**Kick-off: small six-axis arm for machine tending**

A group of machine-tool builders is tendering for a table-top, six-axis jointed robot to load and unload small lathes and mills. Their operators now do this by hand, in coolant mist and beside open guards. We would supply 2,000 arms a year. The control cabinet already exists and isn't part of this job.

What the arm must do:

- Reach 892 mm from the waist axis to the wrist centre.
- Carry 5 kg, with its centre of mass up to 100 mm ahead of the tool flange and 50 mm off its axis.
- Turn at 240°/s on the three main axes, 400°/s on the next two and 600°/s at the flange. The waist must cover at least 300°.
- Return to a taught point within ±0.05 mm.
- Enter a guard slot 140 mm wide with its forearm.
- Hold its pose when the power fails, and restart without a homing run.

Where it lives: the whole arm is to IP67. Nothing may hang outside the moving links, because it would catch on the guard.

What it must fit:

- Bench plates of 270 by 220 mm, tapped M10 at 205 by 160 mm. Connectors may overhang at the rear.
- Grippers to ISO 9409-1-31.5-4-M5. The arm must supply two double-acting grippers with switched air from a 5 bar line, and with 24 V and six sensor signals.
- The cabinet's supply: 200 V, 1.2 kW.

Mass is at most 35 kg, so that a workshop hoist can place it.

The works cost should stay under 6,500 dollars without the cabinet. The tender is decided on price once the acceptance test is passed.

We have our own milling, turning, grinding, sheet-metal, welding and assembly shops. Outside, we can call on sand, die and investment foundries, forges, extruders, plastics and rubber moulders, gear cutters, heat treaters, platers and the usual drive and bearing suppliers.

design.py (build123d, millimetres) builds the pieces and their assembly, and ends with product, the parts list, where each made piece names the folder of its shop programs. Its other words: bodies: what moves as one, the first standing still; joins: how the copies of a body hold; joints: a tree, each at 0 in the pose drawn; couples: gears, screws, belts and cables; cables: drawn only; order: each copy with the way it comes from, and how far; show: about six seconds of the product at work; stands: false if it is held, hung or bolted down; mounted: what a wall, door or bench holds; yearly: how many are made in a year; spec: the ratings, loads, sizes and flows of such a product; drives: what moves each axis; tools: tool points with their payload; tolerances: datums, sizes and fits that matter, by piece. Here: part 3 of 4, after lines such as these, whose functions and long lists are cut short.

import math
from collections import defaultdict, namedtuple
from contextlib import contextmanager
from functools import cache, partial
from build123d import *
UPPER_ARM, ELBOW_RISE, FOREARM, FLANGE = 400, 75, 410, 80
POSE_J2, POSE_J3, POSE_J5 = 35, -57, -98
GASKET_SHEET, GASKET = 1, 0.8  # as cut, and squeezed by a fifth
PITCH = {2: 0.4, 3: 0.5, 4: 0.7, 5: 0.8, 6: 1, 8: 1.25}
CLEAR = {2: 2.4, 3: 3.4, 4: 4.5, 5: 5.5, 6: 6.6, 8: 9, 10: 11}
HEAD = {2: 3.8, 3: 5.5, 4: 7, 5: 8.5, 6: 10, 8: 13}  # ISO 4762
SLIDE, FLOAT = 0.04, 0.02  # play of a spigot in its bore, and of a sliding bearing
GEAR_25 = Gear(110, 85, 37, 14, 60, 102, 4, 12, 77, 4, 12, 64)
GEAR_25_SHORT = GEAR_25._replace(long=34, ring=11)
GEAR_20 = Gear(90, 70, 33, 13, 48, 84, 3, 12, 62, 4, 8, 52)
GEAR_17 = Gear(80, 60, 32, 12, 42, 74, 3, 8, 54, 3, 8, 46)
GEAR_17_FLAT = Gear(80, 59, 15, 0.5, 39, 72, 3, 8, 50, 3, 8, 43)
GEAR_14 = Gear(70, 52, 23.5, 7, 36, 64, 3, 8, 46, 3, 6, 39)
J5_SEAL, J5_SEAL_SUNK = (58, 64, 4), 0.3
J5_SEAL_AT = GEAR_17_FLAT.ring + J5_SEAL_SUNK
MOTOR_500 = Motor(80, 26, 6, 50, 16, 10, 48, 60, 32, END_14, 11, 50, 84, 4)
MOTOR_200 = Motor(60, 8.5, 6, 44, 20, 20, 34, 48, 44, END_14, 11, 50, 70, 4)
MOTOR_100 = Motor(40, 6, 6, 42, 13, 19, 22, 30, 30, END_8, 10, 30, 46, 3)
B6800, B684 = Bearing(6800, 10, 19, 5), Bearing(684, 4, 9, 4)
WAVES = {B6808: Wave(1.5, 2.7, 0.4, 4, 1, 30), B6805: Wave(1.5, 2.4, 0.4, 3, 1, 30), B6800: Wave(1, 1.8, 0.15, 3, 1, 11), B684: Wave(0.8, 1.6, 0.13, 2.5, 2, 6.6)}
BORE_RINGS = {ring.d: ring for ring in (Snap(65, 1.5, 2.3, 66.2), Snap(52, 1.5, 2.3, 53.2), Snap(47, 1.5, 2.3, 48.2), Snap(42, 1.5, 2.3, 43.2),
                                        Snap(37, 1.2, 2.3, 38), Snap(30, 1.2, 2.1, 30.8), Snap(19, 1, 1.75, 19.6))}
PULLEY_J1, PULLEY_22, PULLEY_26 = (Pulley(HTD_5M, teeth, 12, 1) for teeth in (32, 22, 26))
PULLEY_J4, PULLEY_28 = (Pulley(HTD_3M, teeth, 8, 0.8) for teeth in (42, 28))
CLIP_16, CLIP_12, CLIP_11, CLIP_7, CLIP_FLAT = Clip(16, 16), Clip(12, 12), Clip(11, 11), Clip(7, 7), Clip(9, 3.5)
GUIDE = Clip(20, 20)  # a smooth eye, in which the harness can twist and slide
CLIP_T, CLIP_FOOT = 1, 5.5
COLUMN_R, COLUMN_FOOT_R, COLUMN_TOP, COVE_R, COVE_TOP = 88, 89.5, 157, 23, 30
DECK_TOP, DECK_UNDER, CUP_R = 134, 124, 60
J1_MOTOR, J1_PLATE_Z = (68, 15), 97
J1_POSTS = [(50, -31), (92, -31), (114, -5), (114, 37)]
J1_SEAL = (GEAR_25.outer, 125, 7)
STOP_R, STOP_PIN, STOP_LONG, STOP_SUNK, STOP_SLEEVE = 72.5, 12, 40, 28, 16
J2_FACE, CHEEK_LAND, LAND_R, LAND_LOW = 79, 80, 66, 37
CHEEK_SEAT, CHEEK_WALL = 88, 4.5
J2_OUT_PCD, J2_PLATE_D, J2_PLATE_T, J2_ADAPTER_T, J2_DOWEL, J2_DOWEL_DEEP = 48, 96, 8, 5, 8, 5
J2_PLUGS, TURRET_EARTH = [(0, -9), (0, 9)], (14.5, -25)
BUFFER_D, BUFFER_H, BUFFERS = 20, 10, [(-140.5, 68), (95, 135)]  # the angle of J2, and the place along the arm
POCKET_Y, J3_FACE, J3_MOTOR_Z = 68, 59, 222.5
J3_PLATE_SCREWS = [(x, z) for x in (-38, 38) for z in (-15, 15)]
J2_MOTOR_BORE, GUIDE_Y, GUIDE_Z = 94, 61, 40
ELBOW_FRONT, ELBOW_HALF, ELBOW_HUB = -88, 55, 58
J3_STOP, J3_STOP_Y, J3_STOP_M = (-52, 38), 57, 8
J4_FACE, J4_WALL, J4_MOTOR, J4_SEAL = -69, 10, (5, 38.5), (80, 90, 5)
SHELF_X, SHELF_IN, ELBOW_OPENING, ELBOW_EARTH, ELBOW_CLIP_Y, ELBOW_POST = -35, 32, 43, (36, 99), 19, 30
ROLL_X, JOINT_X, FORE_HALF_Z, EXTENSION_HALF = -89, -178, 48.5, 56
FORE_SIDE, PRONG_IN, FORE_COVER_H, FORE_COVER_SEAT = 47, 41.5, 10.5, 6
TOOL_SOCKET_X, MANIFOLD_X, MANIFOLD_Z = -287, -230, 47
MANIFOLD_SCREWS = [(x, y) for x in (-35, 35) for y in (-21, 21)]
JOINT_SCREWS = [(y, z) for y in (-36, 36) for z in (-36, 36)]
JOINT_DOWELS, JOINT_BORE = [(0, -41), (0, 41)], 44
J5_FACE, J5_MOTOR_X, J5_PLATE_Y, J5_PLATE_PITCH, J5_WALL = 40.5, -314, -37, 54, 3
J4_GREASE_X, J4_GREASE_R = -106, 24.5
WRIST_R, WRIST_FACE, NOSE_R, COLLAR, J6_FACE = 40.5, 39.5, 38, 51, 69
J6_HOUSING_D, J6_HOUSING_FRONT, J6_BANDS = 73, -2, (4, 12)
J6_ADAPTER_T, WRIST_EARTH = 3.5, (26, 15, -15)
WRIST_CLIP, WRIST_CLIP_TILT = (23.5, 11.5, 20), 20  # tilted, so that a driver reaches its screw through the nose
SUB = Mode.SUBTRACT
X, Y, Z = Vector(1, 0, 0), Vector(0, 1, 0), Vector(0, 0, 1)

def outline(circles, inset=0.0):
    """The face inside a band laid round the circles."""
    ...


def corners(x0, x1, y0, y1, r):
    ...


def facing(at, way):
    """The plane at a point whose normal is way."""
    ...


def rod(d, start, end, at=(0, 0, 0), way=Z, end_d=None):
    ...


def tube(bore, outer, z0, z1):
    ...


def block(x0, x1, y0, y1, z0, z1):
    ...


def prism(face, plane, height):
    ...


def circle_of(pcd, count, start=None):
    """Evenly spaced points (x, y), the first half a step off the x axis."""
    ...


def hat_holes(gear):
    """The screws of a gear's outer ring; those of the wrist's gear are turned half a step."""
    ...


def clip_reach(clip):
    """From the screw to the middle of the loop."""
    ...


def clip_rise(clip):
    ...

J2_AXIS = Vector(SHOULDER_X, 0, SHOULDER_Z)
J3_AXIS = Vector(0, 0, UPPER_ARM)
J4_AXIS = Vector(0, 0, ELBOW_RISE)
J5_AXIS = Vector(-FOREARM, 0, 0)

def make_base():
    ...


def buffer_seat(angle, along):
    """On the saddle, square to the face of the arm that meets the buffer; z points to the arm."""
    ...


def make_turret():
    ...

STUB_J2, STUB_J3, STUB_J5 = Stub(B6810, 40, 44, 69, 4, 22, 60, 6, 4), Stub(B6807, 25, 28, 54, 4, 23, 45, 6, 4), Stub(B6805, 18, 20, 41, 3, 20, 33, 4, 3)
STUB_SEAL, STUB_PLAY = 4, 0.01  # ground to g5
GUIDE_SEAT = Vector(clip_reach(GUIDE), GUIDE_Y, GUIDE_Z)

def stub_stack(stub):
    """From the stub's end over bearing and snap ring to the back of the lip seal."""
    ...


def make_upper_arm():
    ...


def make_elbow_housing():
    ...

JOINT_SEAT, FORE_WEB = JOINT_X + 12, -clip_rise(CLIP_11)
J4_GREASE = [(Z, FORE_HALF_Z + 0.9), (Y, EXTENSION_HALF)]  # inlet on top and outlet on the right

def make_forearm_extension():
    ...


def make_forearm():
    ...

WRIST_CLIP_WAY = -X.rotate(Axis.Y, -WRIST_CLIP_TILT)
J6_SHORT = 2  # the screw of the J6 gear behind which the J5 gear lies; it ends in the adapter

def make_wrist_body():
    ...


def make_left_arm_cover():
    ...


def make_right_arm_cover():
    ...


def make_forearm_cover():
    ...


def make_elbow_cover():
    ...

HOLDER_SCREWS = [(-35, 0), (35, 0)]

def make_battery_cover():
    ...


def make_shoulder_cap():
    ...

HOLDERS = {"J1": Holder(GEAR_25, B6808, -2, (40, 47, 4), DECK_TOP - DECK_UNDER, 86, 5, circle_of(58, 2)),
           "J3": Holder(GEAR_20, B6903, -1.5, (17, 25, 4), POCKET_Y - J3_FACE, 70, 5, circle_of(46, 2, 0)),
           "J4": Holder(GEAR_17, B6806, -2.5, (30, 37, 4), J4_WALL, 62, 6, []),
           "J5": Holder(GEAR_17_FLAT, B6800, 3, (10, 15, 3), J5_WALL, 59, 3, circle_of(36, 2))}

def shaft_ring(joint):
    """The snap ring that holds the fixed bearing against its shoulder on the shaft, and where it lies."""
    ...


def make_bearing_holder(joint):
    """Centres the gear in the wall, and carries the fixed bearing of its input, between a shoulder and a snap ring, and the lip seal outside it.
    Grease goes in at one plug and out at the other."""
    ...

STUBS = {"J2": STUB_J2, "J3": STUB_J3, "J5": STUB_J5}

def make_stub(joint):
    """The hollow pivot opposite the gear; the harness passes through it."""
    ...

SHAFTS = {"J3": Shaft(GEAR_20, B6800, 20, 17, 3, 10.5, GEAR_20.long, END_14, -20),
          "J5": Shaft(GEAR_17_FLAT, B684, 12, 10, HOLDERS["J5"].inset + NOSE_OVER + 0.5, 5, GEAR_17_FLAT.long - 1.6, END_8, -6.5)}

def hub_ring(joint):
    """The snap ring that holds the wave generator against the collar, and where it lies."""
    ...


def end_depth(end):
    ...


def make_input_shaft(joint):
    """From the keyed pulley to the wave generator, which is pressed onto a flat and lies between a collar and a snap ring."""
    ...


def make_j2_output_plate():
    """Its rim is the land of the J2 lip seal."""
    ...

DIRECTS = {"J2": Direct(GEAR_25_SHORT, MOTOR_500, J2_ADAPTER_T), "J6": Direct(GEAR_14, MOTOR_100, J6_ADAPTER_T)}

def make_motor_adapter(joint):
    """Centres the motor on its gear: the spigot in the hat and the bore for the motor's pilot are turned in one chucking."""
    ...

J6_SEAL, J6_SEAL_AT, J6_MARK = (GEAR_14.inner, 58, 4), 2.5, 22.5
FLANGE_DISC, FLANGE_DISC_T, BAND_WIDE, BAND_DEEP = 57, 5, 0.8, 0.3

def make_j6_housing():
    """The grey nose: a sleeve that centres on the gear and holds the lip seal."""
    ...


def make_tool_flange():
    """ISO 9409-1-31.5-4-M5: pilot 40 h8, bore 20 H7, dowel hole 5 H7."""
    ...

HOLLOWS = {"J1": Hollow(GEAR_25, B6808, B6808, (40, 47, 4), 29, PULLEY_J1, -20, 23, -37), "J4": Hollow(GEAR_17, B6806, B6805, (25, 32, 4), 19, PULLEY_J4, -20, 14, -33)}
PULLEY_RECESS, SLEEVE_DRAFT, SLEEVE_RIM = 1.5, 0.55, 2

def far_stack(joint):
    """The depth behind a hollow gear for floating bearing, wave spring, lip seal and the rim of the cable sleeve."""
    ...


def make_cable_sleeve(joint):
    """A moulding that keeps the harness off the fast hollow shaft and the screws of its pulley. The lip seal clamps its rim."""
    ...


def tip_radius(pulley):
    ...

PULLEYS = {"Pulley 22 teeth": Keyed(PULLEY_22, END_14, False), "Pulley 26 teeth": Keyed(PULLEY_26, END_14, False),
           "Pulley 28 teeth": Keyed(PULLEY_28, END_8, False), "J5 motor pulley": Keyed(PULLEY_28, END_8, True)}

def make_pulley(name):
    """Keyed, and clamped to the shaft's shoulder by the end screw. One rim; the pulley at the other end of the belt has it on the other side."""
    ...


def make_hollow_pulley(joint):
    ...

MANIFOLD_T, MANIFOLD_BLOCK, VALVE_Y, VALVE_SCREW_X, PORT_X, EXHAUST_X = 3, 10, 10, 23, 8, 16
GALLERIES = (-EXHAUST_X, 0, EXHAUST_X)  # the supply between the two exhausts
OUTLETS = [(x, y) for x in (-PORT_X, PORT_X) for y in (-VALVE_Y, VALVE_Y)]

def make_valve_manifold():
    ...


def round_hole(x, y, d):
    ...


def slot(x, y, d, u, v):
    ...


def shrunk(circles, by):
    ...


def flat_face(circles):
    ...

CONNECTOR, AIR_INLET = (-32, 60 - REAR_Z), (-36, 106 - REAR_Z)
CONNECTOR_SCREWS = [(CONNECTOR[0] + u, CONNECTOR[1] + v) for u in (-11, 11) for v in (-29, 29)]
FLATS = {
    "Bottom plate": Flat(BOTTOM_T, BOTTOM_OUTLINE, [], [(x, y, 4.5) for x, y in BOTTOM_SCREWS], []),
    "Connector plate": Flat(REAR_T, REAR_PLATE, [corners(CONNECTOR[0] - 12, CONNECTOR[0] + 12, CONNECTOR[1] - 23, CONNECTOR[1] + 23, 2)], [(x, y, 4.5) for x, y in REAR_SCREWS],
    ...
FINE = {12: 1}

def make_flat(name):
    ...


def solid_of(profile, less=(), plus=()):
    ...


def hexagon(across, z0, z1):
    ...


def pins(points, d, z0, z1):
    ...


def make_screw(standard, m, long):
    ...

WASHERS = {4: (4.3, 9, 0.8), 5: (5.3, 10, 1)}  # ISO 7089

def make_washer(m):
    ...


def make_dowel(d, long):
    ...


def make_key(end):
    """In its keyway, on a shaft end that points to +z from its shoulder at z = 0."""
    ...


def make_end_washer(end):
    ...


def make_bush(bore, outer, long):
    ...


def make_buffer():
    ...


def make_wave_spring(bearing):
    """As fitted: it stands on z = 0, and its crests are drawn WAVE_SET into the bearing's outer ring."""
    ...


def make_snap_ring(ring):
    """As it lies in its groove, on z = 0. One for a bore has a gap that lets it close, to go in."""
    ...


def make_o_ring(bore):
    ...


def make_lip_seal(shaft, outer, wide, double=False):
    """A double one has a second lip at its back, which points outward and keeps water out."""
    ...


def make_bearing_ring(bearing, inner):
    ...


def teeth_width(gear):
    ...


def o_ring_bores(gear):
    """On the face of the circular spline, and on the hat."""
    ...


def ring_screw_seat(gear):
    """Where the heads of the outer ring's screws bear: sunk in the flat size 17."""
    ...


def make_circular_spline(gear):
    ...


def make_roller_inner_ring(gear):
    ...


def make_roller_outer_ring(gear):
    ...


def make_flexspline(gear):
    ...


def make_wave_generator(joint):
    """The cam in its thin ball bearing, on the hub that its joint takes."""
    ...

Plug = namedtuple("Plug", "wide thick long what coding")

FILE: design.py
POWER, SIGNAL = Plug(10, 8, 14, "6 poles 250 V, 3 A steady and 9 A peak", "A"), Plug(9, 6, 10, "8 poles", "A")
LEAD_CODINGS = {"J2": "A", "J3": "B", "J6": "B"}  # so that the plugs of two motors that share a cover can't be crossed
SHIELD, PLUG_DEEP, PLUG_IN, PLUG_CAP, PLUG_GRIP = 6, 2, 5, 6, 0.02


def square(side, r, z0, z1):
    return prism(outline(corners(-side / 2, side / 2, -side / 2, side / 2, r)), Plane.XY.offset(z0), z1 - z0)


def plug_places(motor):
    """The floors of the sockets for power and brake, and for the encoder."""
    z = -motor.body - motor.brake
    return {POWER: Vector(motor.brake_d / 2 - PLUG_DEEP, 0, z + 4.8), SIGNAL: Vector(motor.encoder_d / 2 - PLUG_DEEP, 0, z - 4)}


def code_room(motor):
    """The depth of the hollow in the encoder's can."""
    return min(motor.encoder - 2, 14)


def plug_body(plug, at, long, grow=0.0):
    """Along +x. One corner is cut off: the key. Coding B has it on the other side."""
    u, v, side = plug.wide / 2 + grow, plug.thick / 2 + grow, 1 if plug.coding == "A" else -1
    section = [(side * x, y) for x, y in ((-u, -v), (u, -v), (u, v - 1.5), (u - 1.5, v), (-u, v))]
    return prism(Face(Wire.make_polygon(section[::side])), facing(at, X), long)


def with_socket(profile, plug, at):
    return solid_of(profile, [plug_body(plug, at, PLUG_IN)], [plug_body(plug, at, PLUG_IN, 0.7)])


@cache
def make_motor_housing(motor):
    holes = circle_of(motor.pcd, 4)
    with BuildPart() as housing:
        add([square(motor.square, motor.corner, -motor.body, 0), rod(motor.pilot - 0.02, 0, 2.5)])
        add([prism(outline([(x, y, HEAD[motor.m] / 2 + 0.6), (2 * x, 2 * y, motor.pcd / 2)]), Plane.XY.offset(-motor.body), motor.body - motor.flange) for x, y in holes], mode=SUB)
        add([*pins(holes, CLEAR[motor.m], -motor.flange, 0), rod(motor.square - 6, 4 - motor.body, -SHIELD), rod(motor.end.shoulder + 0.05, -motor.body, 3)], mode=SUB)
    return housing.part


@cache
def make_motor_stator(motor):
    bore, outer = motor.rotor + 0.6, motor.square - 6
    slots = [block(bore / 2 + 1, outer / 2 - 2.5, -motor.square / 40, motor.square / 40, -motor.body, 0).rotate(Axis.Z, 30 * k) for k in range(12)]
    return solid_of(tube(bore, outer, 5 - motor.body, -SHIELD - 1), slots)


@cache
def make_motor_rotor(motor):
    """Shaft, magnet drum, brake disc and code disc."""
    end, drum, brake, code = motor.end, motor.rotor / 2, -motor.body - 4, 4 - motor.body - motor.brake - code_room(motor)
    r, nose, tip = end.shoulder / 2, (end.d - SLIDE / 2) / 2, motor.shoulder_at + end.long
    discs = [(r, code - 3), (r, code), (motor.encoder_d / 2 - 5, code), (motor.encoder_d / 2 - 5, code + 1), (r, code + 1), (r, brake), (motor.brake_d / 2 - 5, brake), (motor.brake_d / 2 - 5, brake + 2), (r, brake + 2)]
    profile = [(0, code - 3), *discs, (r, 4.1 - motor.body), (drum, 4.1 - motor.body), (drum, -SHIELD - 0.1), (r, -SHIELD - 0.1), (r, motor.shoulder_at), (nose, motor.shoulder_at), (nose, tip - 0.3), (nose - 0.3, tip), (0, tip)]
    return solid_of(profile, [up(motor.shoulder_at) * make_key(end), rod(end.m, tip - end_depth(end), tip)])


@cache
def make_motor_brake(motor):
    top, r, room, bore = -motor.body, motor.brake_d / 2, motor.brake_d / 2 - 4.5, motor.end.shoulder / 2 + 0.5
    return with_socket([(bore, top - motor.brake), (r, top - motor.brake), (r, top), (room, top), (room, top - 4.2), (bore, top - 4.2)], POWER, plug_places(motor)[POWER])


@cache
def make_motor_encoder(motor):
    top, r = -motor.body - motor.brake, motor.encoder_d / 2
    return with_socket([(0, top - motor.encoder), (r - 1.5, top - motor.encoder), (r, top - motor.encoder + 1.5), (r, top), (r - 4, top), (r - 4, top - code_room(motor)), (0, top - code_room(motor))], SIGNAL, plug_places(motor)[SIGNAL])


@cache
def make_plug(plug, angled=False):
    """The lead leaves a straight one toward +x, an angled one toward -y."""
    with BuildPart() as part:
        add(plug_body(plug, (0, 0, 0), PLUG_IN + PLUG_CAP if angled else plug.long, PLUG_GRIP / 2))
    return part.part


LEAD_SOCKET_LONG, LEAD_SOCKET_HIGH = 22, 11.5
LEAD_SOCKET_FLOOR = Vector(LEAD_SOCKET_LONG / 2 - PLUG_IN, 0, LEAD_SOCKET_HIGH / 2)


@cache
def make_lead_socket(plug):
    """On the end of a motor's flying lead; one screw through its middle holds it to the casting."""
    with BuildPart() as socket:
        add(block(-LEAD_SOCKET_LONG / 2, LEAD_SOCKET_LONG / 2, -6.5, 6.5, 0, LEAD_SOCKET_HIGH))
        add([plug_body(plug, LEAD_SOCKET_FLOOR, PLUG_IN), rod(CLEAR[3], 0, LEAD_SOCKET_HIGH)], mode=SUB)
    return socket.part


@cache
def make_belt(first, second, span, wide):
    # The second pulley lies along +x. Drawn smooth, on the tips of the teeth
    wheels = [(0, 0, tip_radius(first) + 0.01), (span, 0, tip_radius(second) + 0.01)]
    with BuildPart() as belt:
        extrude(outline(wheels, -0.3 * first.groove.pitch) - outline(wheels), wide, dir=Z)
    return belt.part


# ---- Electrics and air

CONNECTOR_HIGH, CONNECTOR_BEHIND, CONNECTOR_T = 30, 9, 5


@cache
def make_base_connector():
    """At the back of the base: bulkhead housing with its insert and locking lever."""
    with BuildPart() as connector:
        extrude(outline(corners(-17, 17, -33, 33, 3)), CONNECTOR_T, dir=Z)
        extrude(outline(corners(-16, 16, -25, 25, 4)), CONNECTOR_HIGH, dir=Z)
        extrude(outline(corners(-11.5, 11.5, -22.5, 22.5, 2)), CONNECTOR_BEHIND, dir=-Z)
        add(prism(outline(corners(-13, 13, -22, 22, 2)), Plane.XY.offset(CONNECTOR_HIGH - 8), 8), mode=SUB)
        add(pins([(4 * (i - 2.5), 3.5 * (k - 4.5)) for i in range(6) for k in range(10)], 1.2, CONNECTOR_HIGH - 9, CONNECTOR_HIGH - 2))
        add(pins([(0, -19.5), (0, 19.5)], 2.5, CONNECTOR_HIGH - 9, CONNECTOR_HIGH - 0.5))  # the earth contacts
        add([block(side * 16, side * 18, -20, 25, 16, CONNECTOR_HIGH + 7) - block(-20, 20, -14, 17, 22, 40) for side in (-1, 1)] + [rod(6, -18, 18, (0, 24, CONNECTOR_HIGH + 6), X)])
        add(pins([(x - CONNECTOR[0], y - CONNECTOR[1]) for x, y in CONNECTOR_SCREWS], CLEAR[3], 0, CONNECTOR_T), mode=SUB)
    return connector.part


@cache
def make_air_inlet():
    """Above the connector: a plug nipple, with a push-in end for the tube inside."""
    return solid_of([(1.25, -12), (4.5, -12), (4.5, -4), (6, -4), (6, 0), (7, 0), (7, 26), (5.5, 28), (5.5, 36), (4, 37), (4, 41), (5, 42), (5, 46), (3.5, 50), (1.25, 50)], plus=[hexagon(17, 0, 9) - rod(8, 0, 9), hexagon(17, 15, 25) - rod(8, 15, 25)])


@cache
def make_air_vent():
    """Beside the inlet: the air that the valves exhaust into the arm leaves here, and no water comes in."""
    return solid_of([(3.5, -6), (6, -6), (6, 0), (7, 0), (7, 4), (7.5, 4), (7.5, 7), (6.5, 8), (0, 8), (0, 6.5), (3.5, 6.5)],
                    [rod(3, -8, 8, (0, 0, 5), way) for way in (X, Y)], [hexagon(17, 0, 3) - rod(8, 0, 3)])


TOOL_PLUG_AT, TOOL_PLUG_D, TOOL_PLUG_FLAT, TOOL_PLUG_LONG = Pos(0, 0, PLUG_IN - 9) * Rot(0, 90, 0), 10, 1, 14


def tool_shell(long, grow=0.0):
    """Along +x: round, with a flat for its key. It is too thick for a motor's socket, and no motor plug enters its own."""
    r = TOOL_PLUG_D / 2 + grow
    return rod(2 * r, 0, long, way=X) - block(0, long, -r, r, -r, TOOL_PLUG_FLAT - r)


@cache
def make_tool_plug():
    with BuildPart() as plug:
        add(tool_shell(TOOL_PLUG_LONG, PLUG_GRIP / 2))
    return plug.part

@cache
def make_tool_socket():
    """On top of the forearm: round, 12 poles. The harness plugs into its back."""
    return solid_of([(0, -9), (8, -9), (8, 0), (11, 0), (11, 2.5), (8.5, 2.5), (8.5, 9), (7, 9), (7, 7), (0, 7)], [*pins(circle_of(9, 9) + circle_of(3.4, 3), 1.2, 3, 7), TOOL_PLUG_AT * tool_shell(PLUG_IN)])


VALVE_HIGH, FITTING_HIGH = 20, 11


@cache
def make_valve():
    # Exhaust, outlet, supply, outlet, exhaust. Spool and coils aren't drawn
    with BuildPart() as valve:
        add([block(-27, 27, -5, 5, 0, 11), block(-19, 19, -5, 5, 11, VALVE_HIGH)])
        add([*pins([(-VALVE_SCREW_X, 0), (VALVE_SCREW_X, 0)], CLEAR[2], 0, 11), *pins([(x, 0) for x in (-EXHAUST_X, -PORT_X, 0, PORT_X, EXHAUST_X)], 2, 0, 5), rod(3, -18, 18, (0, 0, 5), X)], mode=SUB)
    return valve.part


@cache
def make_air_fitting():
    return solid_of([(1.25, -3.5), (2.5, -3.5), (2.5, 0), (4, 0), (4, FITTING_HIGH), (2, FITTING_HIGH), (2, 3), (1.25, 3)])


CELL_PITCH, CELL_LONG, CELL_D, HOLDER_T = 15, 50.3, 14.3, 1.5


@cache
def make_cell_holder():
    with BuildPart() as holder:
        add([block(-39, 39, -6, 6, 0, HOLDER_T), block(-31, 31, -27.5, 27.5, 0, 14)])
        add([rod(CELL_D + 0.45, -CELL_LONG / 2, CELL_LONG / 2, (CELL_PITCH * k, 0, HOLDER_T + CELL_D / 2 + 0.2), Y) for k in (-1.5, -0.5, 0.5, 1.5)], mode=SUB)
        add([block(-29.5, 29.5, -CELL_LONG / 2, CELL_LONG / 2, HOLDER_T + CELL_D / 2 + 3, 15), *pins(HOLDER_SCREWS, CLEAR[3], 0, 2)], mode=SUB)
    return holder.part


@cache
def make_cell():
    return solid_of([(0, 0), (6.75, 0), (CELL_D / 2, 0.5), (CELL_D / 2, 48.6), (6.75, 49.1), (2.55, 49.1), (2.55, CELL_LONG), (0, CELL_LONG)])


@cache
def make_clip(clip):
    """A P-clip: the screw at the origin, the loop to +x, the harness along y."""
    reach, rise, half = clip_reach(clip), clip_rise(clip), (clip.wide - clip.high) / 2
    loop = slot(reach, rise, clip.high, half, 0) if half else round_hole(reach, rise, clip.high)
    with BuildPart() as part:
        add([prism(flat_face(shrunk(loop, 0.05 - CLIP_T)), Plane.XZ.offset(-4), 8), block(0, reach - half, -4, 4, 0, 2 * CLIP_T), rod(8, 0, 2 * CLIP_T)])
        add([prism(flat_face(loop), Plane.XZ.offset(-5), 10), rod(CLEAR[4], 0, 2 * CLIP_T)], mode=SUB)
    return part.part


@cache
def make_pillar(m, across, high):
    return solid_of([(0, -m - 2), (m / 2, -m - 2), (m / 2, 0), (0, 0)], [rod(m, high - 8, high)], [hexagon(across, 0, high)])


TERMINAL_T, TERMINAL_HIGH, TERMINAL_REACH = 0.8, 11, 6.2


@cache
def make_ring_terminal():
    """Bent up at +x, where the wire is crimped in."""
    with BuildPart() as terminal:
        add([rod(8, 0, TERMINAL_T), block(0, TERMINAL_REACH + 0.4, -1.5, 1.5, 0, TERMINAL_T), block(TERMINAL_REACH - 0.4, TERMINAL_REACH + 0.4, -1.5, 1.5, 0, 8)])
        add(rod(3, 7, TERMINAL_HIGH, (TERMINAL_REACH, 0, 0)))
        add(rod(WASHERS[4][0], 0, TERMINAL_T), mode=SUB)
    return terminal.part


# ======================================================================== The list of pieces

YELLOW, GREY, NOSE_GREY, BLACK = "#e6c800 paint", "#3f4346 paint", "#55595d paint", "blackened steel"
PIECES, SHAPES = {}, {}


def made(name, shape, material, finish, **more):
    PIECES[name], SHAPES[name] = dict(folder=name.lower().replace(" ", "_"), material=material, finish=finish, **more), shape


def bought(name, shape, what, **more):
    PIECES[name], SHAPES[name] = dict(bought=what, **more), shape
    return name


def threads(points, m, z0, z1, male=False, pitch=None):
    return [{"male": male, "d": m, "pitch": pitch or PITCH[m], "from": [x, y, z0], "to": [x, y, z1]} for x, y in points]


made("Base", make_base, "aluminium A356", GREY)
made("Turret", make_turret, "aluminium A356", YELLOW)
made("Upper arm", make_upper_arm, "aluminium A356", YELLOW)
made("Elbow housing", make_elbow_housing, "aluminium A356", YELLOW)
made("Forearm extension", make_forearm_extension, "aluminium A356", YELLOW)
made("Forearm", make_forearm, "aluminium A356", YELLOW)
made("Wrist body", make_wrist_body, "aluminium A356", YELLOW)
made("Battery cover", make_battery_cover, "aluminium A380", GREY)
made("Shoulder cap", make_shoulder_cap, "aluminium A380", YELLOW)
made("Left arm cover", make_left_arm_cover, "aluminium A380", YELLOW)
made("Right arm cover", make_right_arm_cover, "aluminium A380", YELLOW)
made("Elbow cover", make_elbow_cover, "aluminium A380", YELLOW)
made("Forearm cover", make_forearm_cover, "aluminium A380", YELLOW)
made("J2 output plate", make_j2_output_plate, "steel C45", BLACK)
made("J6 housing", make_j6_housing, "aluminium 6061-T6", "#55595d aluminium")
made("Tool flange", make_tool_flange, "steel C45", BLACK)
made("Valve manifold", make_valve_manifold, "aluminium 6061-T6", YELLOW)
for name in PULLEYS:
    made(name, partial(make_pulley, name), "aluminium 6061-T6", "aluminium")
for joint in DIRECTS:
    made(f"{joint} motor adapter", partial(make_motor_adapter, joint), "aluminium 7075-T6", "aluminium")
for joint in HOLDERS:
    made(f"{joint} bearing holder", partial(make_bearing_holder, joint), "aluminium 6061-T6", "aluminium")
for joint in STUBS:
    made(f"{joint} stub", partial(make_stub, joint), "steel C45", BLACK)
for joint in SHAFTS:
    made(f"{joint} input shaft", partial(make_input_shaft, joint), "alloy steel 42CrMo4", "steel")
for joint in HOLLOWS:
    made(f"{joint} cable sleeve", partial(make_cable_sleeve, joint), "acetal (POM)", "white plastic")
    made(f"{joint} gear pulley", partial(make_hollow_pulley, joint), "aluminium 6061-T6", "aluminium")
for name in FLATS:
    light = name in ("Bottom plate", "J1 motor plate", "J4 motor plate")
    material = "rubber NBR" if "gasket" in name else "aluminium 5052-H32" if light else "mild steel S235"
    made(name, partial(make_flat, name), material, "black rubber" if "gasket" in name else GREY if "motor" not in name else "aluminium" if light else "zinc steel")

bought("Base connector", make_base_connector, "rectangular bulkhead connector, 20 poles 250 V 10 A, 40 signal poles and 2 leading earth contacts, with flange gasket and locking lever", material="aluminium", finish="#6b6f73 paint", grams=150)
bought("Air inlet", make_air_inlet, "bulkhead air coupling plug, M12x1, for 4 mm tube, with sealing ring", material="brass", finish="nickel", grams=45, threads=threads([(0, 0)], 12, 0, -4, True, FINE[12]))
bought("Air vent", make_air_vent, "one-way exhaust vent M12x1, IP67, opens at 5 kPa, with sealing ring", material="brass", finish="nickel", grams=10, threads=threads([(0, 0)], 12, 0, -6, True, FINE[12]))
bought("Tool socket", make_tool_socket, "round panel socket, 12 poles, 24 V 2 A, M16x1.5, with sealing ring", material="brass", finish="nickel", grams=22, threads=threads([(0, 0)], 16, 0, -9, True, 1.5))
bought("Solenoid valve", make_valve, "5/2 double solenoid valve 24 V 0.5 W, 10 mm, with port gasket", material="aluminium", finish="light grey plastic", grams=40)
bought("Air fitting", make_air_fitting, "push-in fitting M5 for 4 mm tube", material="brass", finish="nickel", grams=3, threads=threads([(0, 0)], 5, 0, -3.5, True))
bought("Silencer", make_air_fitting, "sintered silencer M5", material="brass", finish="brass", grams=3, threads=threads([(0, 0)], 5, 0, -3.5, True))
bought("Cell holder", make_cell_holder, "battery holder for 4 alkaline AA cells, with spring clips and 0.2 A resettable fuse", material="PP", finish="black plastic", grams=16)
bought("Cell", make_cell, "CELL AA")
bought("Ring terminal", make_ring_terminal, "angled ring terminal M4, 1.5 mm2", material="copper", finish="tin", grams=0.7)
bought("J1 buffer", partial(make_bush, STOP_PIN - 0.3, STOP_SLEEVE, STOP_LONG - STOP_SUNK), "polyurethane bush 12x16x12, 95 Shore A", material="TPU", finish="black rubber")
bought("J2 buffer", make_buffer, "polyurethane buffer 20x10 with M6 stud", material="TPU", finish="#d2aa14 rubber", grams=8, threads=threads([(0, 0)], 6, 0, -6, True))
PLUG_NAMES = {POWER: "power", SIGNAL: "encoder"}
for plug, name in PLUG_NAMES.items():
    looks = dict(material="PA6", finish="black plastic" if plug == POWER else "grey plastic")
    bought(f"{name.title()} plug", partial(make_plug, plug), f"keyed motor plug, {plug.what}", grams=2, **looks)
    bought(f"Angled {name} plug", partial(make_plug, plug, True), f"keyed angled motor plug, {plug.what}", grams=2, **looks)
    bought(f"{name.title()} lead socket", partial(make_lead_socket, plug), f"keyed in-line socket for one M3 screw, {plug.what}", grams=4, **looks)
    other = plug._replace(coding="B")
    bought(f"{name.title()} plug B", partial(make_plug, other), f"keyed motor plug, coding B, {plug.what}", grams=2, **looks)
    bought(f"{name.title()} lead socket B", partial(make_lead_socket, other), f"keyed in-line socket for one M3 screw, coding B, {plug.what}", grams=4, **looks)
bought("Harness guide", partial(make_clip, GUIDE), f"smooth nylon P-clip {GUIDE.wide} mm with rounded edges", material="PA6", finish="white plastic", grams=1)
bought("Tool plug", make_tool_plug, "round keyed plug, 12 poles 24 V 2 A", material="PA6", finish="grey plastic", grams=2)


# ======================================================================== Putting it together, in order
# Every thread gets medium locking sealant, and every bare joint face (gears, holders, stubs, motor flanges, the forearm's seam) anaerobic flange sealant.
# These also close the stubs' screws and two of the J5 gear's, whose threads pass through a wall. Neither is drawn

LINK_1 = Location()
LINK_2 = Pos(J2_AXIS) * Rot(0, POSE_J2, 0)
LINK_3 = LINK_2 * Pos(J3_AXIS) * Rot(0, POSE_J3, 0)
LINK_4 = LINK_3 * Pos(J4_AXIS)
LINK_5 = LINK_4 * Pos(J5_AXIS) * Rot(0, POSE_J5, 0)
OVER = Rot(180, 0, 0)

PLACES, BODIES, JOINS, JOINTS, COUPLES, DRIVES, ORDER = defaultdict(list), defaultdict(list), [], [], [], [], [[]]
SOCKETS, LEAD_ENDS, CRIMPS = {}, {}, {}  # of each motor; where the leads leave their plugs; where the earth wires leave their lugs


def seat(link, at, way, turn=0):
    return link * facing(at, way).location * Rot(0, 0, turn)


def up(z):
    return Pos(0, 0, z)


def point(at, p=(0, 0, 0)):
    return (at * Pos(Vector(p))).position


def toward(at, way):
    return [round(v, 6) for v in point(at, way) - at.position]


def place(name, body, at):
    PLACES[name].append(at)
    BODIES[body].append(copy := f"{name}-{len(PLACES[name])}")
    return copy


def step(copies, at=None, way=Z, travel=30, **more):
    """way: where it comes from, in the frame at."""
    ORDER[-1].append({"put": copies, **({"from": toward(at, way), "travel": travel} if at and ORDER[-1] else {}), **more})


def fit(name, body, at, way=Z, travel=30, pressed_in=None, path=None):
    copy = place(name, body, at)
    if path:
        step([copy], path=[toward(at, leg) for leg in path])
    else:
        step([copy], at, way, travel)
    if pressed_in:
        JOINS.append([copy, pressed_in, "press"])
    return copy


@contextmanager
def group(name, at, way=Z, travel=100, path=None):
    """Built aside, then brought in as one."""
    ORDER.append([])
    yield
    steps = ORDER.pop()
    ORDER[-1].append({"group": name, "steps": steps})
    step([f"@{name}"], *(() if path else (at, way, travel)), **({"path": [toward(at, leg) for leg in path]} if path else {}))


def screws(m, long, body, at, points, standard="ISO4762", travel=None):
    """Their heads bear on z = 0 of the frame at."""
    title = {"ISO4762": "Cap screw", "ISO7380": "Button screw", "ISO10642": "Countersunk screw", "ISO4026": "Set screw"}[standard]
    name = bought(f"{title} M{m}x{long}", partial(make_screw, standard, m, long), f"{standard} M{m}x{long}", finish=BLACK)
    step([place(name, body, at * Pos(x, y)) for x, y in points], at, Z, travel or long + 2)


def washer(m, body, at, points=((0, 0),), travel=10):
    """Gives the frame on top of them."""
    name = bought(f"Washer M{m}", partial(make_washer, m), f"ISO7089 M{m}", finish="zinc steel")
    step([place(name, body, at * Pos(x, y)) for x, y in points], at, Z, travel)
    return at * up(WASHERS[m][2])


def slotted(m, long, body, at, points):
    """The screws of a motor plate, which slides to tension its belt."""
    screws(m, long, body, washer(m, body, at, points), points)


def lay_gasket(name, body, at, way=Z):
    """Between z = 0 of the frame and the cover, drawn a little into both."""
    fit(name, body, at * up((GASKET - GASKET_SHEET) / 2), way)


def cover(name, gasket_name, body, at, points, seat_z, long, standard="ISO4762", m=4):
    lay_gasket(gasket_name, body, at)
    fit(name, body, at * up(GASKET))
    screws(m, long, body, at * up(GASKET + seat_z), points, standard)


def bearing(size, at, outer_body, inner_body, way=Z, travel=30, housing=None, shaft=None):
    """One ring is pressed, into the housing or onto the shaft; the other slides."""
    what = f"BEARING {size.code}" if size.bore <= 25 else f"ball bearing {size.code}-2RS, {size.bore} x {size.outer} x {size.wide}"
    rings = [place(bought(f"Bearing {size.code} {side} ring", partial(make_bearing_ring, size, side == "inner"), what, material="steel", finish="steel"), body, at) for side, body in (("outer", outer_body), ("inner", inner_body))]
    step(rings, at, way, travel)
    JOINS.append([rings[0], housing, "press"] if housing else [rings[1], shaft, "press"])


def snap_ring(ring, body, at, way, grooved):
    """It lies on z = 0 of the frame, in the groove of the copy named."""
    kind = "bore" if ring.groove > ring.d else "shaft"
    name = bought(f"Snap ring {ring.d} for {kind}", partial(make_snap_ring, ring), f"flat wire circlip {'SB' if kind == 'bore' else 'SW'} {ring.d} for a {kind}, {ring.wide} x {ring.thick}",
                  material="spring steel", finish=BLACK, flexible=True)
    JOINS.append([fit(name, body, at, way), grooved, "snap"])


def wave_spring(size, body, at):
    """Behind the floating bearing, whose near face is at z = 0 of the frame. It preloads both bearings."""
    wave = WAVES[size]
    what = f"bearing preload wave spring for a {size.outer} mm bore, {wave.turns} x {wave.count} waves, strip {wave.thick}, {wave.free} mm free, {wave.rate} N/mm"
    name = bought(f"Wave spring {size.outer}", partial(make_wave_spring, size), what, material="spring steel", finish="steel", flexible=True)
    fit(name, body, at * up(size.wide + wave.gap) * OVER, Z, 60)


def lip_seal(size, body, at, housing, way=-Z, travel=20):
    """Its back is at z = 0 of the frame, its lip toward the grease."""
    # Drawn at the size of its bore; as sold its rubber skin is 0.2 larger
    name = "Lip seal {}x{}x{}".format(*size)
    fit(bought(name, partial(make_lip_seal, *size), f"rotary shaft {name.lower()} NBR", material="rubber NBR", finish="black rubber"), body, at, way, travel, housing)


def behind_hollow_gear(joint, body, at, housing):
    h = HOLLOWS[joint]
    fit(f"{joint} cable sleeve", body, at, -Z, 40)
    lip_seal(h.far_seal, body, at * up(h.gear.long + far_stack(joint) - SLEEVE_RIM) * OVER, housing, Z, 100)
    wave_spring(h.far, body, at * up(h.gear.long))


def gear_part(joint, part, shape, body, at, grams, **more):
    what = f"strain wave reducer, {GEARS[joint].what}, with sealed crossed roller bearing"
    looks = dict(material="steel", finish=NOSE_GREY if "outer" in part or "flex" in part else "steel")
    return place(bought(f"{joint} {part}", shape, what, grams=grams, **{**looks, **more}), body, at)


def wave_generator(joint, at):
    h, more = HOLLOWS.get(joint), {}
    if h:
        more["threads"] = threads(circle_of((h.bore + h.bearing.bore) / 2, 4), 3, h.pulley_at - PULLEY_RECESS, h.pulley_at - PULLEY_RECESS + 8)
    return gear_part(joint, "wave generator", partial(make_wave_generator, joint), f"{joint} {'rotor' if joint in DIRECTS else 'input'}", at, GEARS[joint].grams[0], **more)


def gear_unit(joint, at, spline_body, hat_body, spline_at=None):
    """One bought gear, greased, and its two O-rings; an input with a holder brings the wave generator later. Gives the wave generator and the spline that the axis moves."""
    gear, _, grams = GEARS[joint]
    spline_at, tapped = spline_at or at, threads(circle_of(gear.in_pcd, gear.in_n), gear.in_m, 0, teeth_width(gear))
    cam = [] if joint in HOLDERS else [wave_generator(joint, at)]
    parts = [gear_part(joint, "flexspline", partial(make_flexspline, gear), hat_body, at, grams[1]),
             gear_part(joint, "output bearing outer ring", partial(make_roller_outer_ring, gear), hat_body, at, grams[2]),
             gear_part(joint, "output bearing inner ring", partial(make_roller_inner_ring, gear), spline_body, spline_at, grams[3]),
             gear_part(joint, "circular spline", partial(make_circular_spline, gear), spline_body, spline_at, grams[4], threads=tapped)]
    if joint == "J5":  # it comes pressed into the outer ring, with grease between its lips, and is drawn at the size of its bore
        seal = partial(make_lip_seal, *J5_SEAL, double=True)
        parts.append(gear_part(joint, "double lip seal {}x{}x{}".format(*J5_SEAL), seal, hat_body, at * up(J5_SEAL_AT), 2, material="rubber NBR", finish="black rubber"))
    step(cam + parts)
    for bore, body, z, way in zip(o_ring_bores(gear), (spline_body, hat_body), (0.25, gear.long - 0.25), (-Z, Z)):
        fit(bought(f"O-ring {bore}x1", partial(make_o_ring, bore), f"ORING {bore}x1"), body, at * up(z), way, 40)
    return [f"{joint} wave generator-1", parts[3 if joint == "J6" else 0]]


def input_shaft(joint, at, moving, shaft):
    """With its wave generator and its floating bearing; a hollow shaft is the wave generator's own hub."""
    with group(f"{joint} shaft", at, Z, 40):
        if joint in SHAFTS:
            fit(f"{joint} input shaft", f"{joint} input", at)
            JOINS.append([f"{joint} wave generator-1", shaft, "press"])
        step([wave_generator(joint, at)], at, Z, 40)
        if joint in SHAFTS:
            ring, ring_at = hub_ring(joint)
            snap_ring(ring, f"{joint} input", at * up(ring_at), Z, shaft)
        far, far_at = (SHAFTS[joint].far, SHAFTS[joint].far_at) if joint in SHAFTS else (HOLLOWS[joint].far, HOLLOWS[joint].gear.long)
        bearing(far, at * up(far_at), moving, f"{joint} input", Z, shaft=shaft)


def ring_screws(gear, long, body, at):
    screws(gear.out_m, long, body, at * up(ring_screw_seat(gear)) * OVER, hat_holes(gear))


# The grams of wave generator, flexspline, outer ring, inner ring and circular spline
Unit = namedtuple("Unit", "gear what grams")
GEARS = {"J1": Unit(GEAR_25, "size 25 hollow, 80:1", (360, 80, 460, 400, 200)), "J2": Unit(GEAR_25_SHORT, "size 25, 120:1", (170, 80, 460, 400, 200)),
         "J3": Unit(GEAR_20, "size 20, 120:1", (80, 55, 270, 270, 135)), "J4": Unit(GEAR_17, "size 17 hollow, 50:1", (195, 45, 205, 155, 80)),
         "J5": Unit(GEAR_17_FLAT, "size 17 flat, 80:1", (40, 45, 195, 60, 80)), "J6": Unit(GEAR_14, "size 14, 50:1", (45, 35, 165, 95, 65))}
# W, N m, A, and the grams of stator, rotor, housing, brake and encoder
MOTORS = {MOTOR_500: (500, 1.6, 2.9, (560, 560, 440, 290, 40)), MOTOR_200: (200, 0.64, 1.6, (320, 330, 220, 210, 40)), MOTOR_100: (100, 0.32, 0.9, (120, 125, 120, 55, 25))}


def motor_unit(joint, motor, long, body, at):
    """One bought motor with its four screws, and the hinge of its rotor; gives stator and rotor."""
    watts, torque, amps, grams = MOTORS[motor]
    what = f"AC servo motor 200 V {watts} W at 3000 rpm, {torque} N m {amps} A, with shaft seal, 24 V brake and absolute encoder"
    parts = [("stator", make_motor_stator, "copper"), ("rotor", make_motor_rotor, "steel"), ("housing", make_motor_housing, "black paint"), ("brake", make_motor_brake, "steel"), ("encoder", make_motor_encoder, "red plastic")]
    tip = motor.shoulder_at + motor.end.long
    tapped = {"threads": threads([(0, 0)], motor.end.m, tip, tip - end_depth(motor.end))}
    copies = [place(bought(f"Motor {watts} W {part}", partial(shape, motor), what, material="steel", finish=finish, grams=mass, **(tapped if part == "rotor" else {})), f"{joint} rotor" if part == "rotor" else body, at)
              for (part, shape, finish), mass in zip(parts, grams)]
    step(copies, at, -Z, 40)
    screws(motor.m, long, body, at * up(-motor.flange) * OVER, circle_of(motor.pcd, 4))
    for socket, (plug, where) in zip(copies[3:], plug_places(motor).items()):
        SOCKETS[joint, plug] = socket, body, at * Pos(where)
    hinge(f"{joint} rotor", body, f"{joint} rotor", at)
    return copies[:2]


def plug_in(name, socket, body, at, path=()):
    """It comes along x of the frame, at the end of the path given."""
    step([copy := place(name, body, at)], path=[toward(at, leg) for leg in [(PLUG_IN + 2, 0, 0), *path]])
    JOINS.append([copy, socket, "press"])


def motor_plugs(joint, path=()):
    for plug, name in PLUG_NAMES.items():
        plug_in(f"{name.title()} plug", *SOCKETS[joint, plug], path)
        LEAD_ENDS[f"{joint} {name}"] = SOCKETS[joint, plug][2] * Pos(plug.long, 0)


def flying_leads(joint):
    """A motor that is shut into its link is plugged before it goes in; its short leads end in sockets under a cover."""
    for plug, name in PLUG_NAMES.items():
        plug_in(f"Angled {name} plug", *SOCKETS[joint, plug])
        LEAD_ENDS[f"{joint} {name} motor"] = SOCKETS[joint, plug][2] * Pos(PLUG_IN + PLUG_CAP / 2, -plug.wide / 2) * Rot(0, 0, -90)


def lead_sockets(joint, body, seats):
    """Side by side on two seats, or on a single seat one on the other, under one screw."""
    tiers, coding = 2 // len(seats), " B" * (LEAD_CODINGS[joint] == "B")
    frames = [at * up(tier * LEAD_SOCKET_HIGH) for at in seats for tier in range(tiers)]
    sockets = [fit(f"{name.title()} lead socket{coding}", body, at, Z, 60) for name, at in zip(PLUG_NAMES.values(), frames)]
    for at in seats:
        screws(3, 16 if tiers == 1 else 28, body, at * up(tiers * LEAD_SOCKET_HIGH), [(0, 0)])
    for (plug, name), socket, at in zip(PLUG_NAMES.items(), sockets, frames):
        plug_in(f"{name.title()} plug{coding}", socket, body, at * Pos(LEAD_SOCKET_FLOOR), [(0, 0, 55)])
        LEAD_ENDS[f"{joint} {name}"] = at * Pos(LEAD_SOCKET_FLOOR + X * plug.long)
        LEAD_ENDS[f"{joint} {name} socket"] = at * Pos(-LEAD_SOCKET_LONG / 2, 0, LEAD_SOCKET_FLOOR.Z) * Rot(0, 0, 180)


def earth(name, body, at, turns, long=6, travel=50):
    """A screw of its own, in bare metal, with a lug for each wire."""
    for k, turn in enumerate(turns):
        fit("Ring terminal", body, lug := at * up(k * TERMINAL_T) * Rot(0, 0, turn), Z, travel)
        CRIMPS[name, k] = lug * Pos(TERMINAL_REACH, 0, TERMINAL_HIGH)
    screws(4, long, body, washer(4, body, at * up(len(turns) * TERMINAL_T), travel=travel), [(0, 0)])


def cable_clip(size, body, at, long, post=0, path=None):
    """Gives the middle of its loop."""
    if post:
        taps = threads([(0, 0)], 4, 0, -6, True) + threads([(0, 0)], 4, post, post - 8)
        fit(bought(f"Clip pillar {post}", partial(make_pillar, 4, 7, post), f"hexagon spacer M4x{post}, male and female", material="steel", finish="zinc steel", grams=round(post / 3), threads=taps), body, at, Z, 8)
    what = f"{size.wide} mm" if size.wide == size.high else f"{size.wide}x{size.high}"
    fit(bought(f"Cable clip {size.wide}", partial(make_clip, size), f"cushioned P-clip {what}", material="steel", finish="zinc steel", grams=round(size.wide / 4)), body, at * up(post), Z, 8, path=path)
    screws(4, long, body, at * up(post + 2 * CLIP_T), [(0, 0)])
    return point(at, (clip_reach(size), 0, post + clip_rise(size)))


def hinge(name, on, moves, at, way=Z, limits=None):
    JOINTS.append({"name": name, "type": "hinge", "on": on, "moves": moves, "at": [round(v, 4) for v in at.position], "axis": toward(at, way), **({"range": list(limits)} if limits else {})})


def shaft_key(end, body, at):
    """The shoulder is at z = 0 of the frame, the shaft's end toward +z."""
    size = f"{end.key}x{end.key}x{end.key_long}"
    fit(bought(f"Key {size}", partial(make_key, end), f"parallel key DIN 6885 A {size}", material="steel", finish="steel"), body, at, X, 4)


def end_screw(end, body, at):
    name = bought(f"End washer M{end.m}", partial(make_end_washer, end), f"countersunk shaft end washer M{end.m}, {end.washer} x {end.washer_t}", material="steel", finish=BLACK)
    fit(name, body, at * up(end.hub))
    screws(end.m, end.screw, body, at * up(end.hub + end.washer_t), [(0, 0)], "ISO10642", 35)


def keyed_pulley(name, body, at, rim_out=False):
    pulley, end, _ = PULLEYS[name]
    shaft_key(end, body, at)
    copy = fit(name, body, *((at * up(pulley.wide) * OVER, -Z) if rim_out else (at, Z)))
    end_screw(end, body, at)
    return copy


def direct_drive(joint, at, spline_body, body, spline_at=None):
    """The gear, and the motor that is keyed into its wave generator; gives both."""
    gear, motor, thick = DIRECTS[joint]
    flange = at * up(gear.long + thick) * OVER
    with group(f"{joint} gear", at):
        unit = gear_unit(joint, at, spline_body, body, spline_at)
    with group(f"{joint} motor", at, Z, 40):
        fit(f"{joint} motor adapter", body, at)
        by = motor_unit(joint, motor, 10, body, flange)
        shaft_key(motor.end, f"{joint} rotor", flange * up(motor.shoulder_at))
        flying_leads(joint)
    end_screw(motor.end, f"{joint} rotor", flange * up(motor.shoulder_at))
    return unit, by


def belt(joint, body, at, wheels, copies, other, wide):
    """From the gear's pulley, whose frame is at, to the axis through the point other."""
    there = point(at.inverse(), other)
    span = math.hypot(there.X, there.Y)
    pitch = wheels[0].groove.pitch
    long = round((2 * span + pitch * (wheels[0].teeth + wheels[1].teeth) / 2 + (tip_radius(wheels[0]) - tip_radius(wheels[1])) ** 2 / span) / pitch) * pitch
    name = bought(f"{joint} belt", partial(make_belt, *wheels, span, wide), f"toothed belt HTD {long}-{pitch}M-{wide}", material="rubber", finish="black rubber")
    step([copy := place(name, body, at * up(wheels[0].rim) * Rot(0, 0, math.degrees(math.atan2(there.Y, there.X))))], in_place="wound")
    COUPLES.append({"follows": f"{joint} rotor", "drive": f"{joint} input", "between": copies, "belt": copy})

def input_unit(joint, body, moving, at, long, path=None):
    """Built on the bench, and pushed into the gear as one. The fixed bearing lies between a shoulder and a snap ring both in the holder and on the shaft,
    and so takes the wave generator's thrust either way. The holder's screws also hold the gear's circular spline."""
    h, (ring, ring_at) = HOLDERS[joint], shaft_ring(joint)
    back, shaft = at * up(-h.wall - h.flange_t), f"{joint} {'input shaft' if joint in SHAFTS else 'wave generator'}-1"
    with group(f"{joint} input", at, -Z, 190, path):
        holder = fit(f"{joint} bearing holder", body, at)
        bearing(h.bearing, at * up(h.inset - h.bearing.wide), body, f"{joint} input", shaft=shaft)
        snap_ring(BORE_RINGS[h.bearing.outer], body, at * up(h.inset), Z, holder)
        input_shaft(joint, at, moving, shaft)
        snap_ring(ring, f"{joint} input", at * up(ring_at), -Z, shaft)
        lip_seal(h.seal, body, back, holder)
    screws(h.gear.in_m, long, body, back * OVER, circle_of(h.gear.in_pcd, h.gear.in_n), "ISO10642" if joint == "J5" else "ISO4762")
    if h.plugs:
        screws(3, 3, body, back * OVER, h.plugs, "ISO4026")
    hinge(f"{joint} input", body, f"{joint} input", at)


def hollow_pulley(joint, at, long):
    h = HOLLOWS[joint]
    there = at * up(h.pulley_at) * OVER
    copy = fit(f"{joint} gear pulley", f"{joint} input", there, Z, 150)
    screws(3, long, f"{joint} input", there * up(h.pulley.wide), circle_of((h.bore + h.bearing.bore) / 2, 4))
    return copy, there


def drive(joint, motor, gear, follows, ratio, rated, peak, speed):
    COUPLES.append({"follows": f"{joint} {follows}", "drive": joint, "ratio": ratio, "between": gear, "unit": True})
    DRIVES.append({"joint": joint, "by": motor, "rated": rated, "peak": peak, "speed": speed, "brake": True})


def stub_bearing(joint, at, fixed, moving, housing):
    """Pressed into the moving link with retaining compound, under a snap ring and a lip seal; at is the seat of the stub's flange.
    The stub slides in the inner ring, so that the fork isn't strained. These bearings have C3 clearance, for their tight seats."""
    stub = STUBS[joint]
    bearing(stub.bearing, at * up(-stub.long), moving, fixed, housing=housing)
    snap_ring(BORE_RINGS[stub.bearing.outer], moving, at * up(stub.bearing.wide - stub.long), Z, housing)
    lip_seal((stub.bearing.bore, stub.bearing.outer, STUB_SEAL), moving, at * up(stub_stack(stub) - stub.long) * OVER, housing)


def lined_stub(joint, body, at):
    """A plastic bush keeps the harness off the steel. Gives the frame on its flange."""
    stub = STUBS[joint]
    size = stub.liner, stub.bore, stub.long + stub.flange_t
    name = bought(f"{joint} liner", partial(make_bush, size[0], size[1] + SLIDE, size[2]), "plain plastic bush {}x{}x{}".format(*size), material="acetal (POM)", finish="white plastic")
    with group(f"{joint} stub", at, Z, 60):
        pivot = fit(f"{joint} stub", body, at)
        fit(name, body, at * up(-stub.long), Z, 30, pivot)
    return at * up(stub.flange_t)


# ---- J1: the gear goes under the turret, the turret onto the base, the drive in from below
G1 = seat(LINK_1, (0, 0, DECK_TOP), Z)
fit("Base", "base", LINK_1)
stop_pin = fit(bought(f"Dowel {STOP_PIN}x{STOP_LONG}", partial(make_dowel, STOP_PIN, STOP_LONG), f"ISO2338 {STOP_PIN}x{STOP_LONG}"), "base", Pos(-STOP_R, 0, COLUMN_TOP - STOP_SUNK), Z, 30, "Base-1")
fit("J1 buffer", "base", Pos(-STOP_R, 0, COLUMN_TOP), Z, 15, stop_pin)
lip_seal(J1_SEAL, "base", up(COLUMN_TOP - 0.5) * OVER, "Base-1")  # it runs on the hardened and ground outer ring of the gear's bearing
with group("turret", LINK_1, Z, 100):
    fit("Turret", "turret", LINK_1)
    for buffer in BUFFERS:
        fit("J2 buffer", "turret", buffer_seat(*buffer), Z, 15)
    behind_hollow_gear("J1", "turret", G1, "Turret-1")
    with group("J1 gear", G1, -Z, 100):
        j1_gear = gear_unit("J1", G1, "base", "turret")
    ring_screws(GEAR_25, 30, "turret", G1)
input_unit("J1", "base", "turret", G1, 25)
j1_wheel, j1_plane = hollow_pulley("J1", G1, 16)
PLATE_1 = up(J1_PLATE_Z - FLATS["J1 motor plate"].thick)
M1 = PLATE_1 * Pos(*J1_MOTOR) * Rot(0, 0, -90)
with group("J1 motor", LINK_1, -Z, 130):
    fit("J1 motor plate", "base", PLATE_1)
    j1_motor = motor_unit("J1", MOTOR_500, 12, "base", M1)
    j1_pinion = keyed_pulley("Pulley 22 teeth", "J1 rotor", M1 * up(MOTOR_500.shoulder_at))
slotted(5, 16, "base", PLATE_1 * OVER, [(x, -y) for x, y in J1_POSTS])
belt("J1", "base", j1_plane, (PULLEY_J1, PULLEY_22), [j1_pinion, j1_wheel], M1.position, 9)

# ---- J2: the harness guide, then motor and gear go into the hub, the arm between the cheeks, the stub last
G2 = seat(LINK_2, Y * (J2_PLATE_T - CHEEK_LAND), Y, 180)
EYE = seat(LINK_2, GUIDE_SEAT, -Y, 180)
S2 = seat(LINK_1, J2_AXIS + Y * CHEEK_SEAT, Y)
PLATE_2 = seat(LINK_1, G2.position, Y)
OUT_2 = seat(LINK_1, J2_AXIS - Y * CHEEK_SEAT, -Y)
with group("upper arm", LINK_2, Z, 160):
    fit("Upper arm", "upper arm", LINK_2)
    fit("Harness guide", "upper arm", EYE, path=[(0, 0, 5), (0, GUIDE_Z, 0), (0, 0, 140)])
    screws(4, 8, "upper arm", EYE * up(2 * CLIP_T), [(0, 0)], travel=140)
    with group("J2 drive", G2, -Z, 140):
        j2_gear, j2_motor = direct_drive("J2", G2, "turret", "upper arm", PLATE_2)
    ring_screws(GEAR_25_SHORT, 35, "upper arm", G2)
    fit("J2 output plate", "turret", PLATE_2, -Z)
    screws(4, 12, "turret", PLATE_2 * up(4.5 - J2_PLATE_T) * OVER, circle_of(GEAR_25.in_pcd, GEAR_25.in_n))
    lip_seal((J2_PLATE_D, GEAR_25.outer, 6), "upper arm", seat(LINK_2, -Y * J2_FACE, Y), "Upper arm-1")
    stub_bearing("J2", S2, "turret", "upper arm", "Upper arm-1")
bought("Dowel 8x20", partial(make_dowel, J2_DOWEL, 20), "dowel pin with extraction thread, ISO 8735 8 m6 x 20", material="steel", finish="steel")
for dowel in circle_of(J2_OUT_PCD, 2, 0):
    fit("Dowel 8x20", "turret", OUT_2 * Pos(*dowel, CHEEK_LAND - CHEEK_SEAT - J2_DOWEL_DEEP), Z, 50, "Turret-1")
screws(6, 16, "turret", OUT_2, circle_of(J2_OUT_PCD, 6))
screws(5, 4, "turret", OUT_2 * up(CHEEK_LAND - CHEEK_SEAT), J2_PLUGS, "ISO4026", 50)
J2_FLANGE, J2_HOLES = lined_stub("J2", "turret", S2), circle_of(STUB_J2.pcd, STUB_J2.count)
screws(4, 10, "turret", J2_FLANGE, J2_HOLES[1:])

# ---- J3: the gear goes into the elbow, the elbow into the fork, then input, stub, motor and belt
G3 = seat(LINK_3, -Y * J3_FACE, Y)
H3 = seat(LINK_2, J3_AXIS - Y * J3_FACE, Y)
S3 = seat(LINK_2, J3_AXIS + Y * POCKET_Y, Y)
with group("elbow", LINK_2, Z, 130):
    fit("Elbow housing", "elbow", LINK_3)
    wave_spring(B6800, "elbow", G3 * up(SHAFTS["J3"].far_at))
    with group("J3 gear", G3, -Z, 45):
        j3_gear = gear_unit("J3", G3, "upper arm", "elbow", H3)
    ring_screws(GEAR_20, 25, "elbow", G3)
    lip_seal((GEAR_20.inner, GEAR_20.outer, 6), "elbow", G3 * up(1), "Elbow housing-1")
    stub_bearing("J3", S3, "upper arm", "elbow", "Elbow housing-1")
input_unit("J3", "upper arm", "elbow", H3, 22)
j3_plane = H3 * up(SHAFTS["J3"].pulley_at) * OVER
j3_wheel = keyed_pulley("Pulley 26 teeth", "J3 input", j3_plane)
screws(4, 10, "upper arm", lined_stub("J3", "upper arm", S3), circle_of(STUB_J3.pcd, STUB_J3.count, 0))
M3 = seat(LINK_2, (0, -POCKET_Y, J3_MOTOR_Z), -Y)
with group("J3 motor", M3, Z, 110):
    fit("J3 motor plate", "upper arm", M3)
    j3_motor = motor_unit("J3", MOTOR_200, 10, "upper arm", M3)
    flying_leads("J3")
    j3_pinion = keyed_pulley("Pulley 22 teeth", "J3 rotor", M3 * up(MOTOR_200.shoulder_at), True)
screws(4, 10, "upper arm", M3 * up(FLATS["J3 motor plate"].thick), J3_PLATE_SCREWS)
belt("J3", "upper arm", j3_plane, (PULLEY_26, PULLEY_22), [j3_pinion, j3_wheel], M3.position, 9)
screws(J3_STOP_M, 16, "elbow", seat(LINK_3, (J3_STOP[0], -J3_STOP_Y, J3_STOP[1]), -Y), [(0, 0)])

# ---- J4 to J6: the empty wrist goes into the fork, the J6 drive into its nose, the forearm with its extension and gear onto the elbow
G4 = seat(LINK_4, X * J4_FACE, -X)
G5 = seat(LINK_5, -Y * J5_FACE, Y)
H5 = seat(LINK_4, J5_AXIS - Y * J5_FACE, Y)
S5 = seat(LINK_4, J5_AXIS + Y * FORE_SIDE, Y)
G6 = seat(LINK_5, -X * J6_FACE, X, 90)
WRIST_LOOP = seat(LINK_5, WRIST_CLIP, WRIST_CLIP_WAY)
MANIFOLD = LINK_4 * Pos(MANIFOLD_X, 0, MANIFOLD_Z + GASKET)
UNDER = MANIFOLD * up(-MANIFOLD_BLOCK) * OVER
SOCKET = LINK_4 * Pos(TOOL_SOCKET_X, 0, MANIFOLD_Z - 1)
lip_seal(J4_SEAL, "elbow", seat(LINK_4, X * (ELBOW_FRONT + 1), X), "Elbow housing-1")
with group("forearm", G4, Z, 70):
    fit("Forearm", "forearm", LINK_4)
    with group("wrist", LINK_4, -X, 120):
        fit("Wrist body", "wrist", LINK_5)
        wave_spring(B684, "wrist", G5 * up(SHAFTS["J5"].far_at))
        with group("J5 gear", G5, -Z, 30):
            j5_gear = gear_unit("J5", G5, "forearm", "wrist", H5)
        ring_screws(GEAR_17_FLAT, 16, "wrist", G5)
        stub_bearing("J5", S5, "forearm", "wrist", "Wrist body-1")
    input_unit("J5", "forearm", "wrist", H5, 12)
    j5_plane = H5 * up(SHAFTS["J5"].pulley_at) * OVER
    j5_wheel = keyed_pulley("Pulley 28 teeth", "J5 input", j5_plane)
    screws(3, 8, "forearm", lined_stub("J5", "forearm", S5), circle_of(STUB_J5.pcd, STUB_J5.count))
    # The wrist's three leads are threaded in through the stub, plugs and lug first, and drawn out of the nose; the sockets stay outside.
    # They are clipped in the wrist, with enough length left to plug the J6 motor in front of the nose.
    earth("wrist", "wrist", seat(LINK_5, WRIST_EARTH, -X), [-45], travel=90)
    cable_clip(CLIP_7, "wrist", WRIST_LOOP, 6, path=[(0, 0, 1), (-10, 0, 0), (0, 0, 85)])
    with group("J6 drive", G6, -Z, 100):
        j6_gear, j6_motor = direct_drive("J6", G6, "flange", "wrist")
    with group("J6 front", G6, -Z, 30):
        lip_seal(J6_SEAL, "wrist", G6 * up(J6_SEAL_AT), fit("J6 housing", "wrist", G6), Z)
    nose_screws = [(x, -y) for x, y in hat_holes(GEAR_14)]
    screws(3, 28, "wrist", G6 * up(J6_HOUSING_FRONT) * OVER, [nose_screws.pop(J6_SHORT)])
    screws(3, 35, "wrist", G6 * up(J6_HOUSING_FRONT) * OVER, nose_screws)
    fit("Tool flange", "flange", G6, -Z)
    screws(3, 8, "flange", G6 * up(3 - FLANGE_DISC_T) * OVER, circle_of(GEAR_14.in_pcd, GEAR_14.in_n))
    screws(3, 3, "flange", G6 * up(J6_FACE - FLANGE + 4) * OVER, [(0, 0)], "ISO4026")
    M5 = seat(LINK_4, (J5_MOTOR_X, J5_PLATE_Y, 0), -Y)
    with group("J5 motor", M5, Z, 100):
        fit("J5 motor plate", "forearm", M5)
        j5_motor = motor_unit("J5", MOTOR_100, 10, "forearm", M5)
        j5_pinion = keyed_pulley("J5 motor pulley", "J5 rotor", M5 * up(MOTOR_100.shoulder_at), True)
    screws(4, 8, "forearm", M5 * up(FLATS["J5 motor plate"].thick), [(0, side * J5_PLATE_PITCH / 2) for side in (-1, 1)])
    belt("J5", "forearm", j5_plane, (PULLEY_28, PULLEY_28), [j5_pinion, j5_wheel], M5.position, 6)
    lay_gasket("Manifold gasket", "forearm", MANIFOLD * up(-GASKET))
    with group("valves", MANIFOLD, Z, 50):
        fit("Valve manifold", "forearm", MANIFOLD)
        screws(3, 3, "forearm", seat(MANIFOLD, (0, 16, -3.5), Y), [(x, 0) for x in GALLERIES], "ISO4026")
        screws(5, 4, "forearm", MANIFOLD * up(MANIFOLD_T), OUTLETS, "ISO4026")  # the outlets are plugged until a gripper's fittings go in
        fit("Air fitting", "forearm", UNDER)
        for x in (-EXHAUST_X, EXHAUST_X):
            fit("Silencer", "forearm", UNDER * Pos(x, 0))
        for y in (-VALVE_Y, VALVE_Y):
            fit("Solenoid valve", "forearm", UNDER * Pos(0, y))
            screws(2, 16, "forearm", UNDER * Pos(0, y, 11), [(-VALVE_SCREW_X, 0), (VALVE_SCREW_X, 0)])
    screws(3, 8, "forearm", MANIFOLD * up(MANIFOLD_T), MANIFOLD_SCREWS, "ISO7380")
    fit("Tool socket", "forearm", SOCKET)
    for dowel in JOINT_DOWELS:
        fit(bought("Dowel 5x12", partial(make_dowel, 5, 12), "ISO2338 5x12"), "forearm", seat(LINK_4, X * JOINT_X, X) * Pos(*dowel, -6), Z, 20, "Forearm-1")
    fit("Forearm extension", "forearm", LINK_4, X)
    screws(5, 20, "forearm", seat(LINK_4, X * JOINT_SEAT, X), JOINT_SCREWS, travel=100)
    for way, outside in J4_GREASE:
        screws(4, 4, "forearm", seat(LINK_4, X * J4_GREASE_X + way * (outside - 0.5), way), [(0, 0)], "ISO4026")
    behind_hollow_gear("J4", "forearm", G4, "Forearm extension-1")
    with group("J4 gear", G4, -Z, 80):
        j4_gear = gear_unit("J4", G4, "elbow", "forearm")
    ring_screws(GEAR_17, 28, "forearm", G4)
input_unit("J4", "elbow", "forearm", G4, 22, [(0, 0, -80), (0, -100, 0)])
j4_wheel, j4_plane = hollow_pulley("J4", G4, 12)
SHELF = seat(LINK_3, X * SHELF_X, X)
PLATE_4 = SHELF * up(FLATS["J4 motor plate"].thick)
M4 = PLATE_4 * Pos(*J4_MOTOR) * OVER * Rot(0, 0, -90)
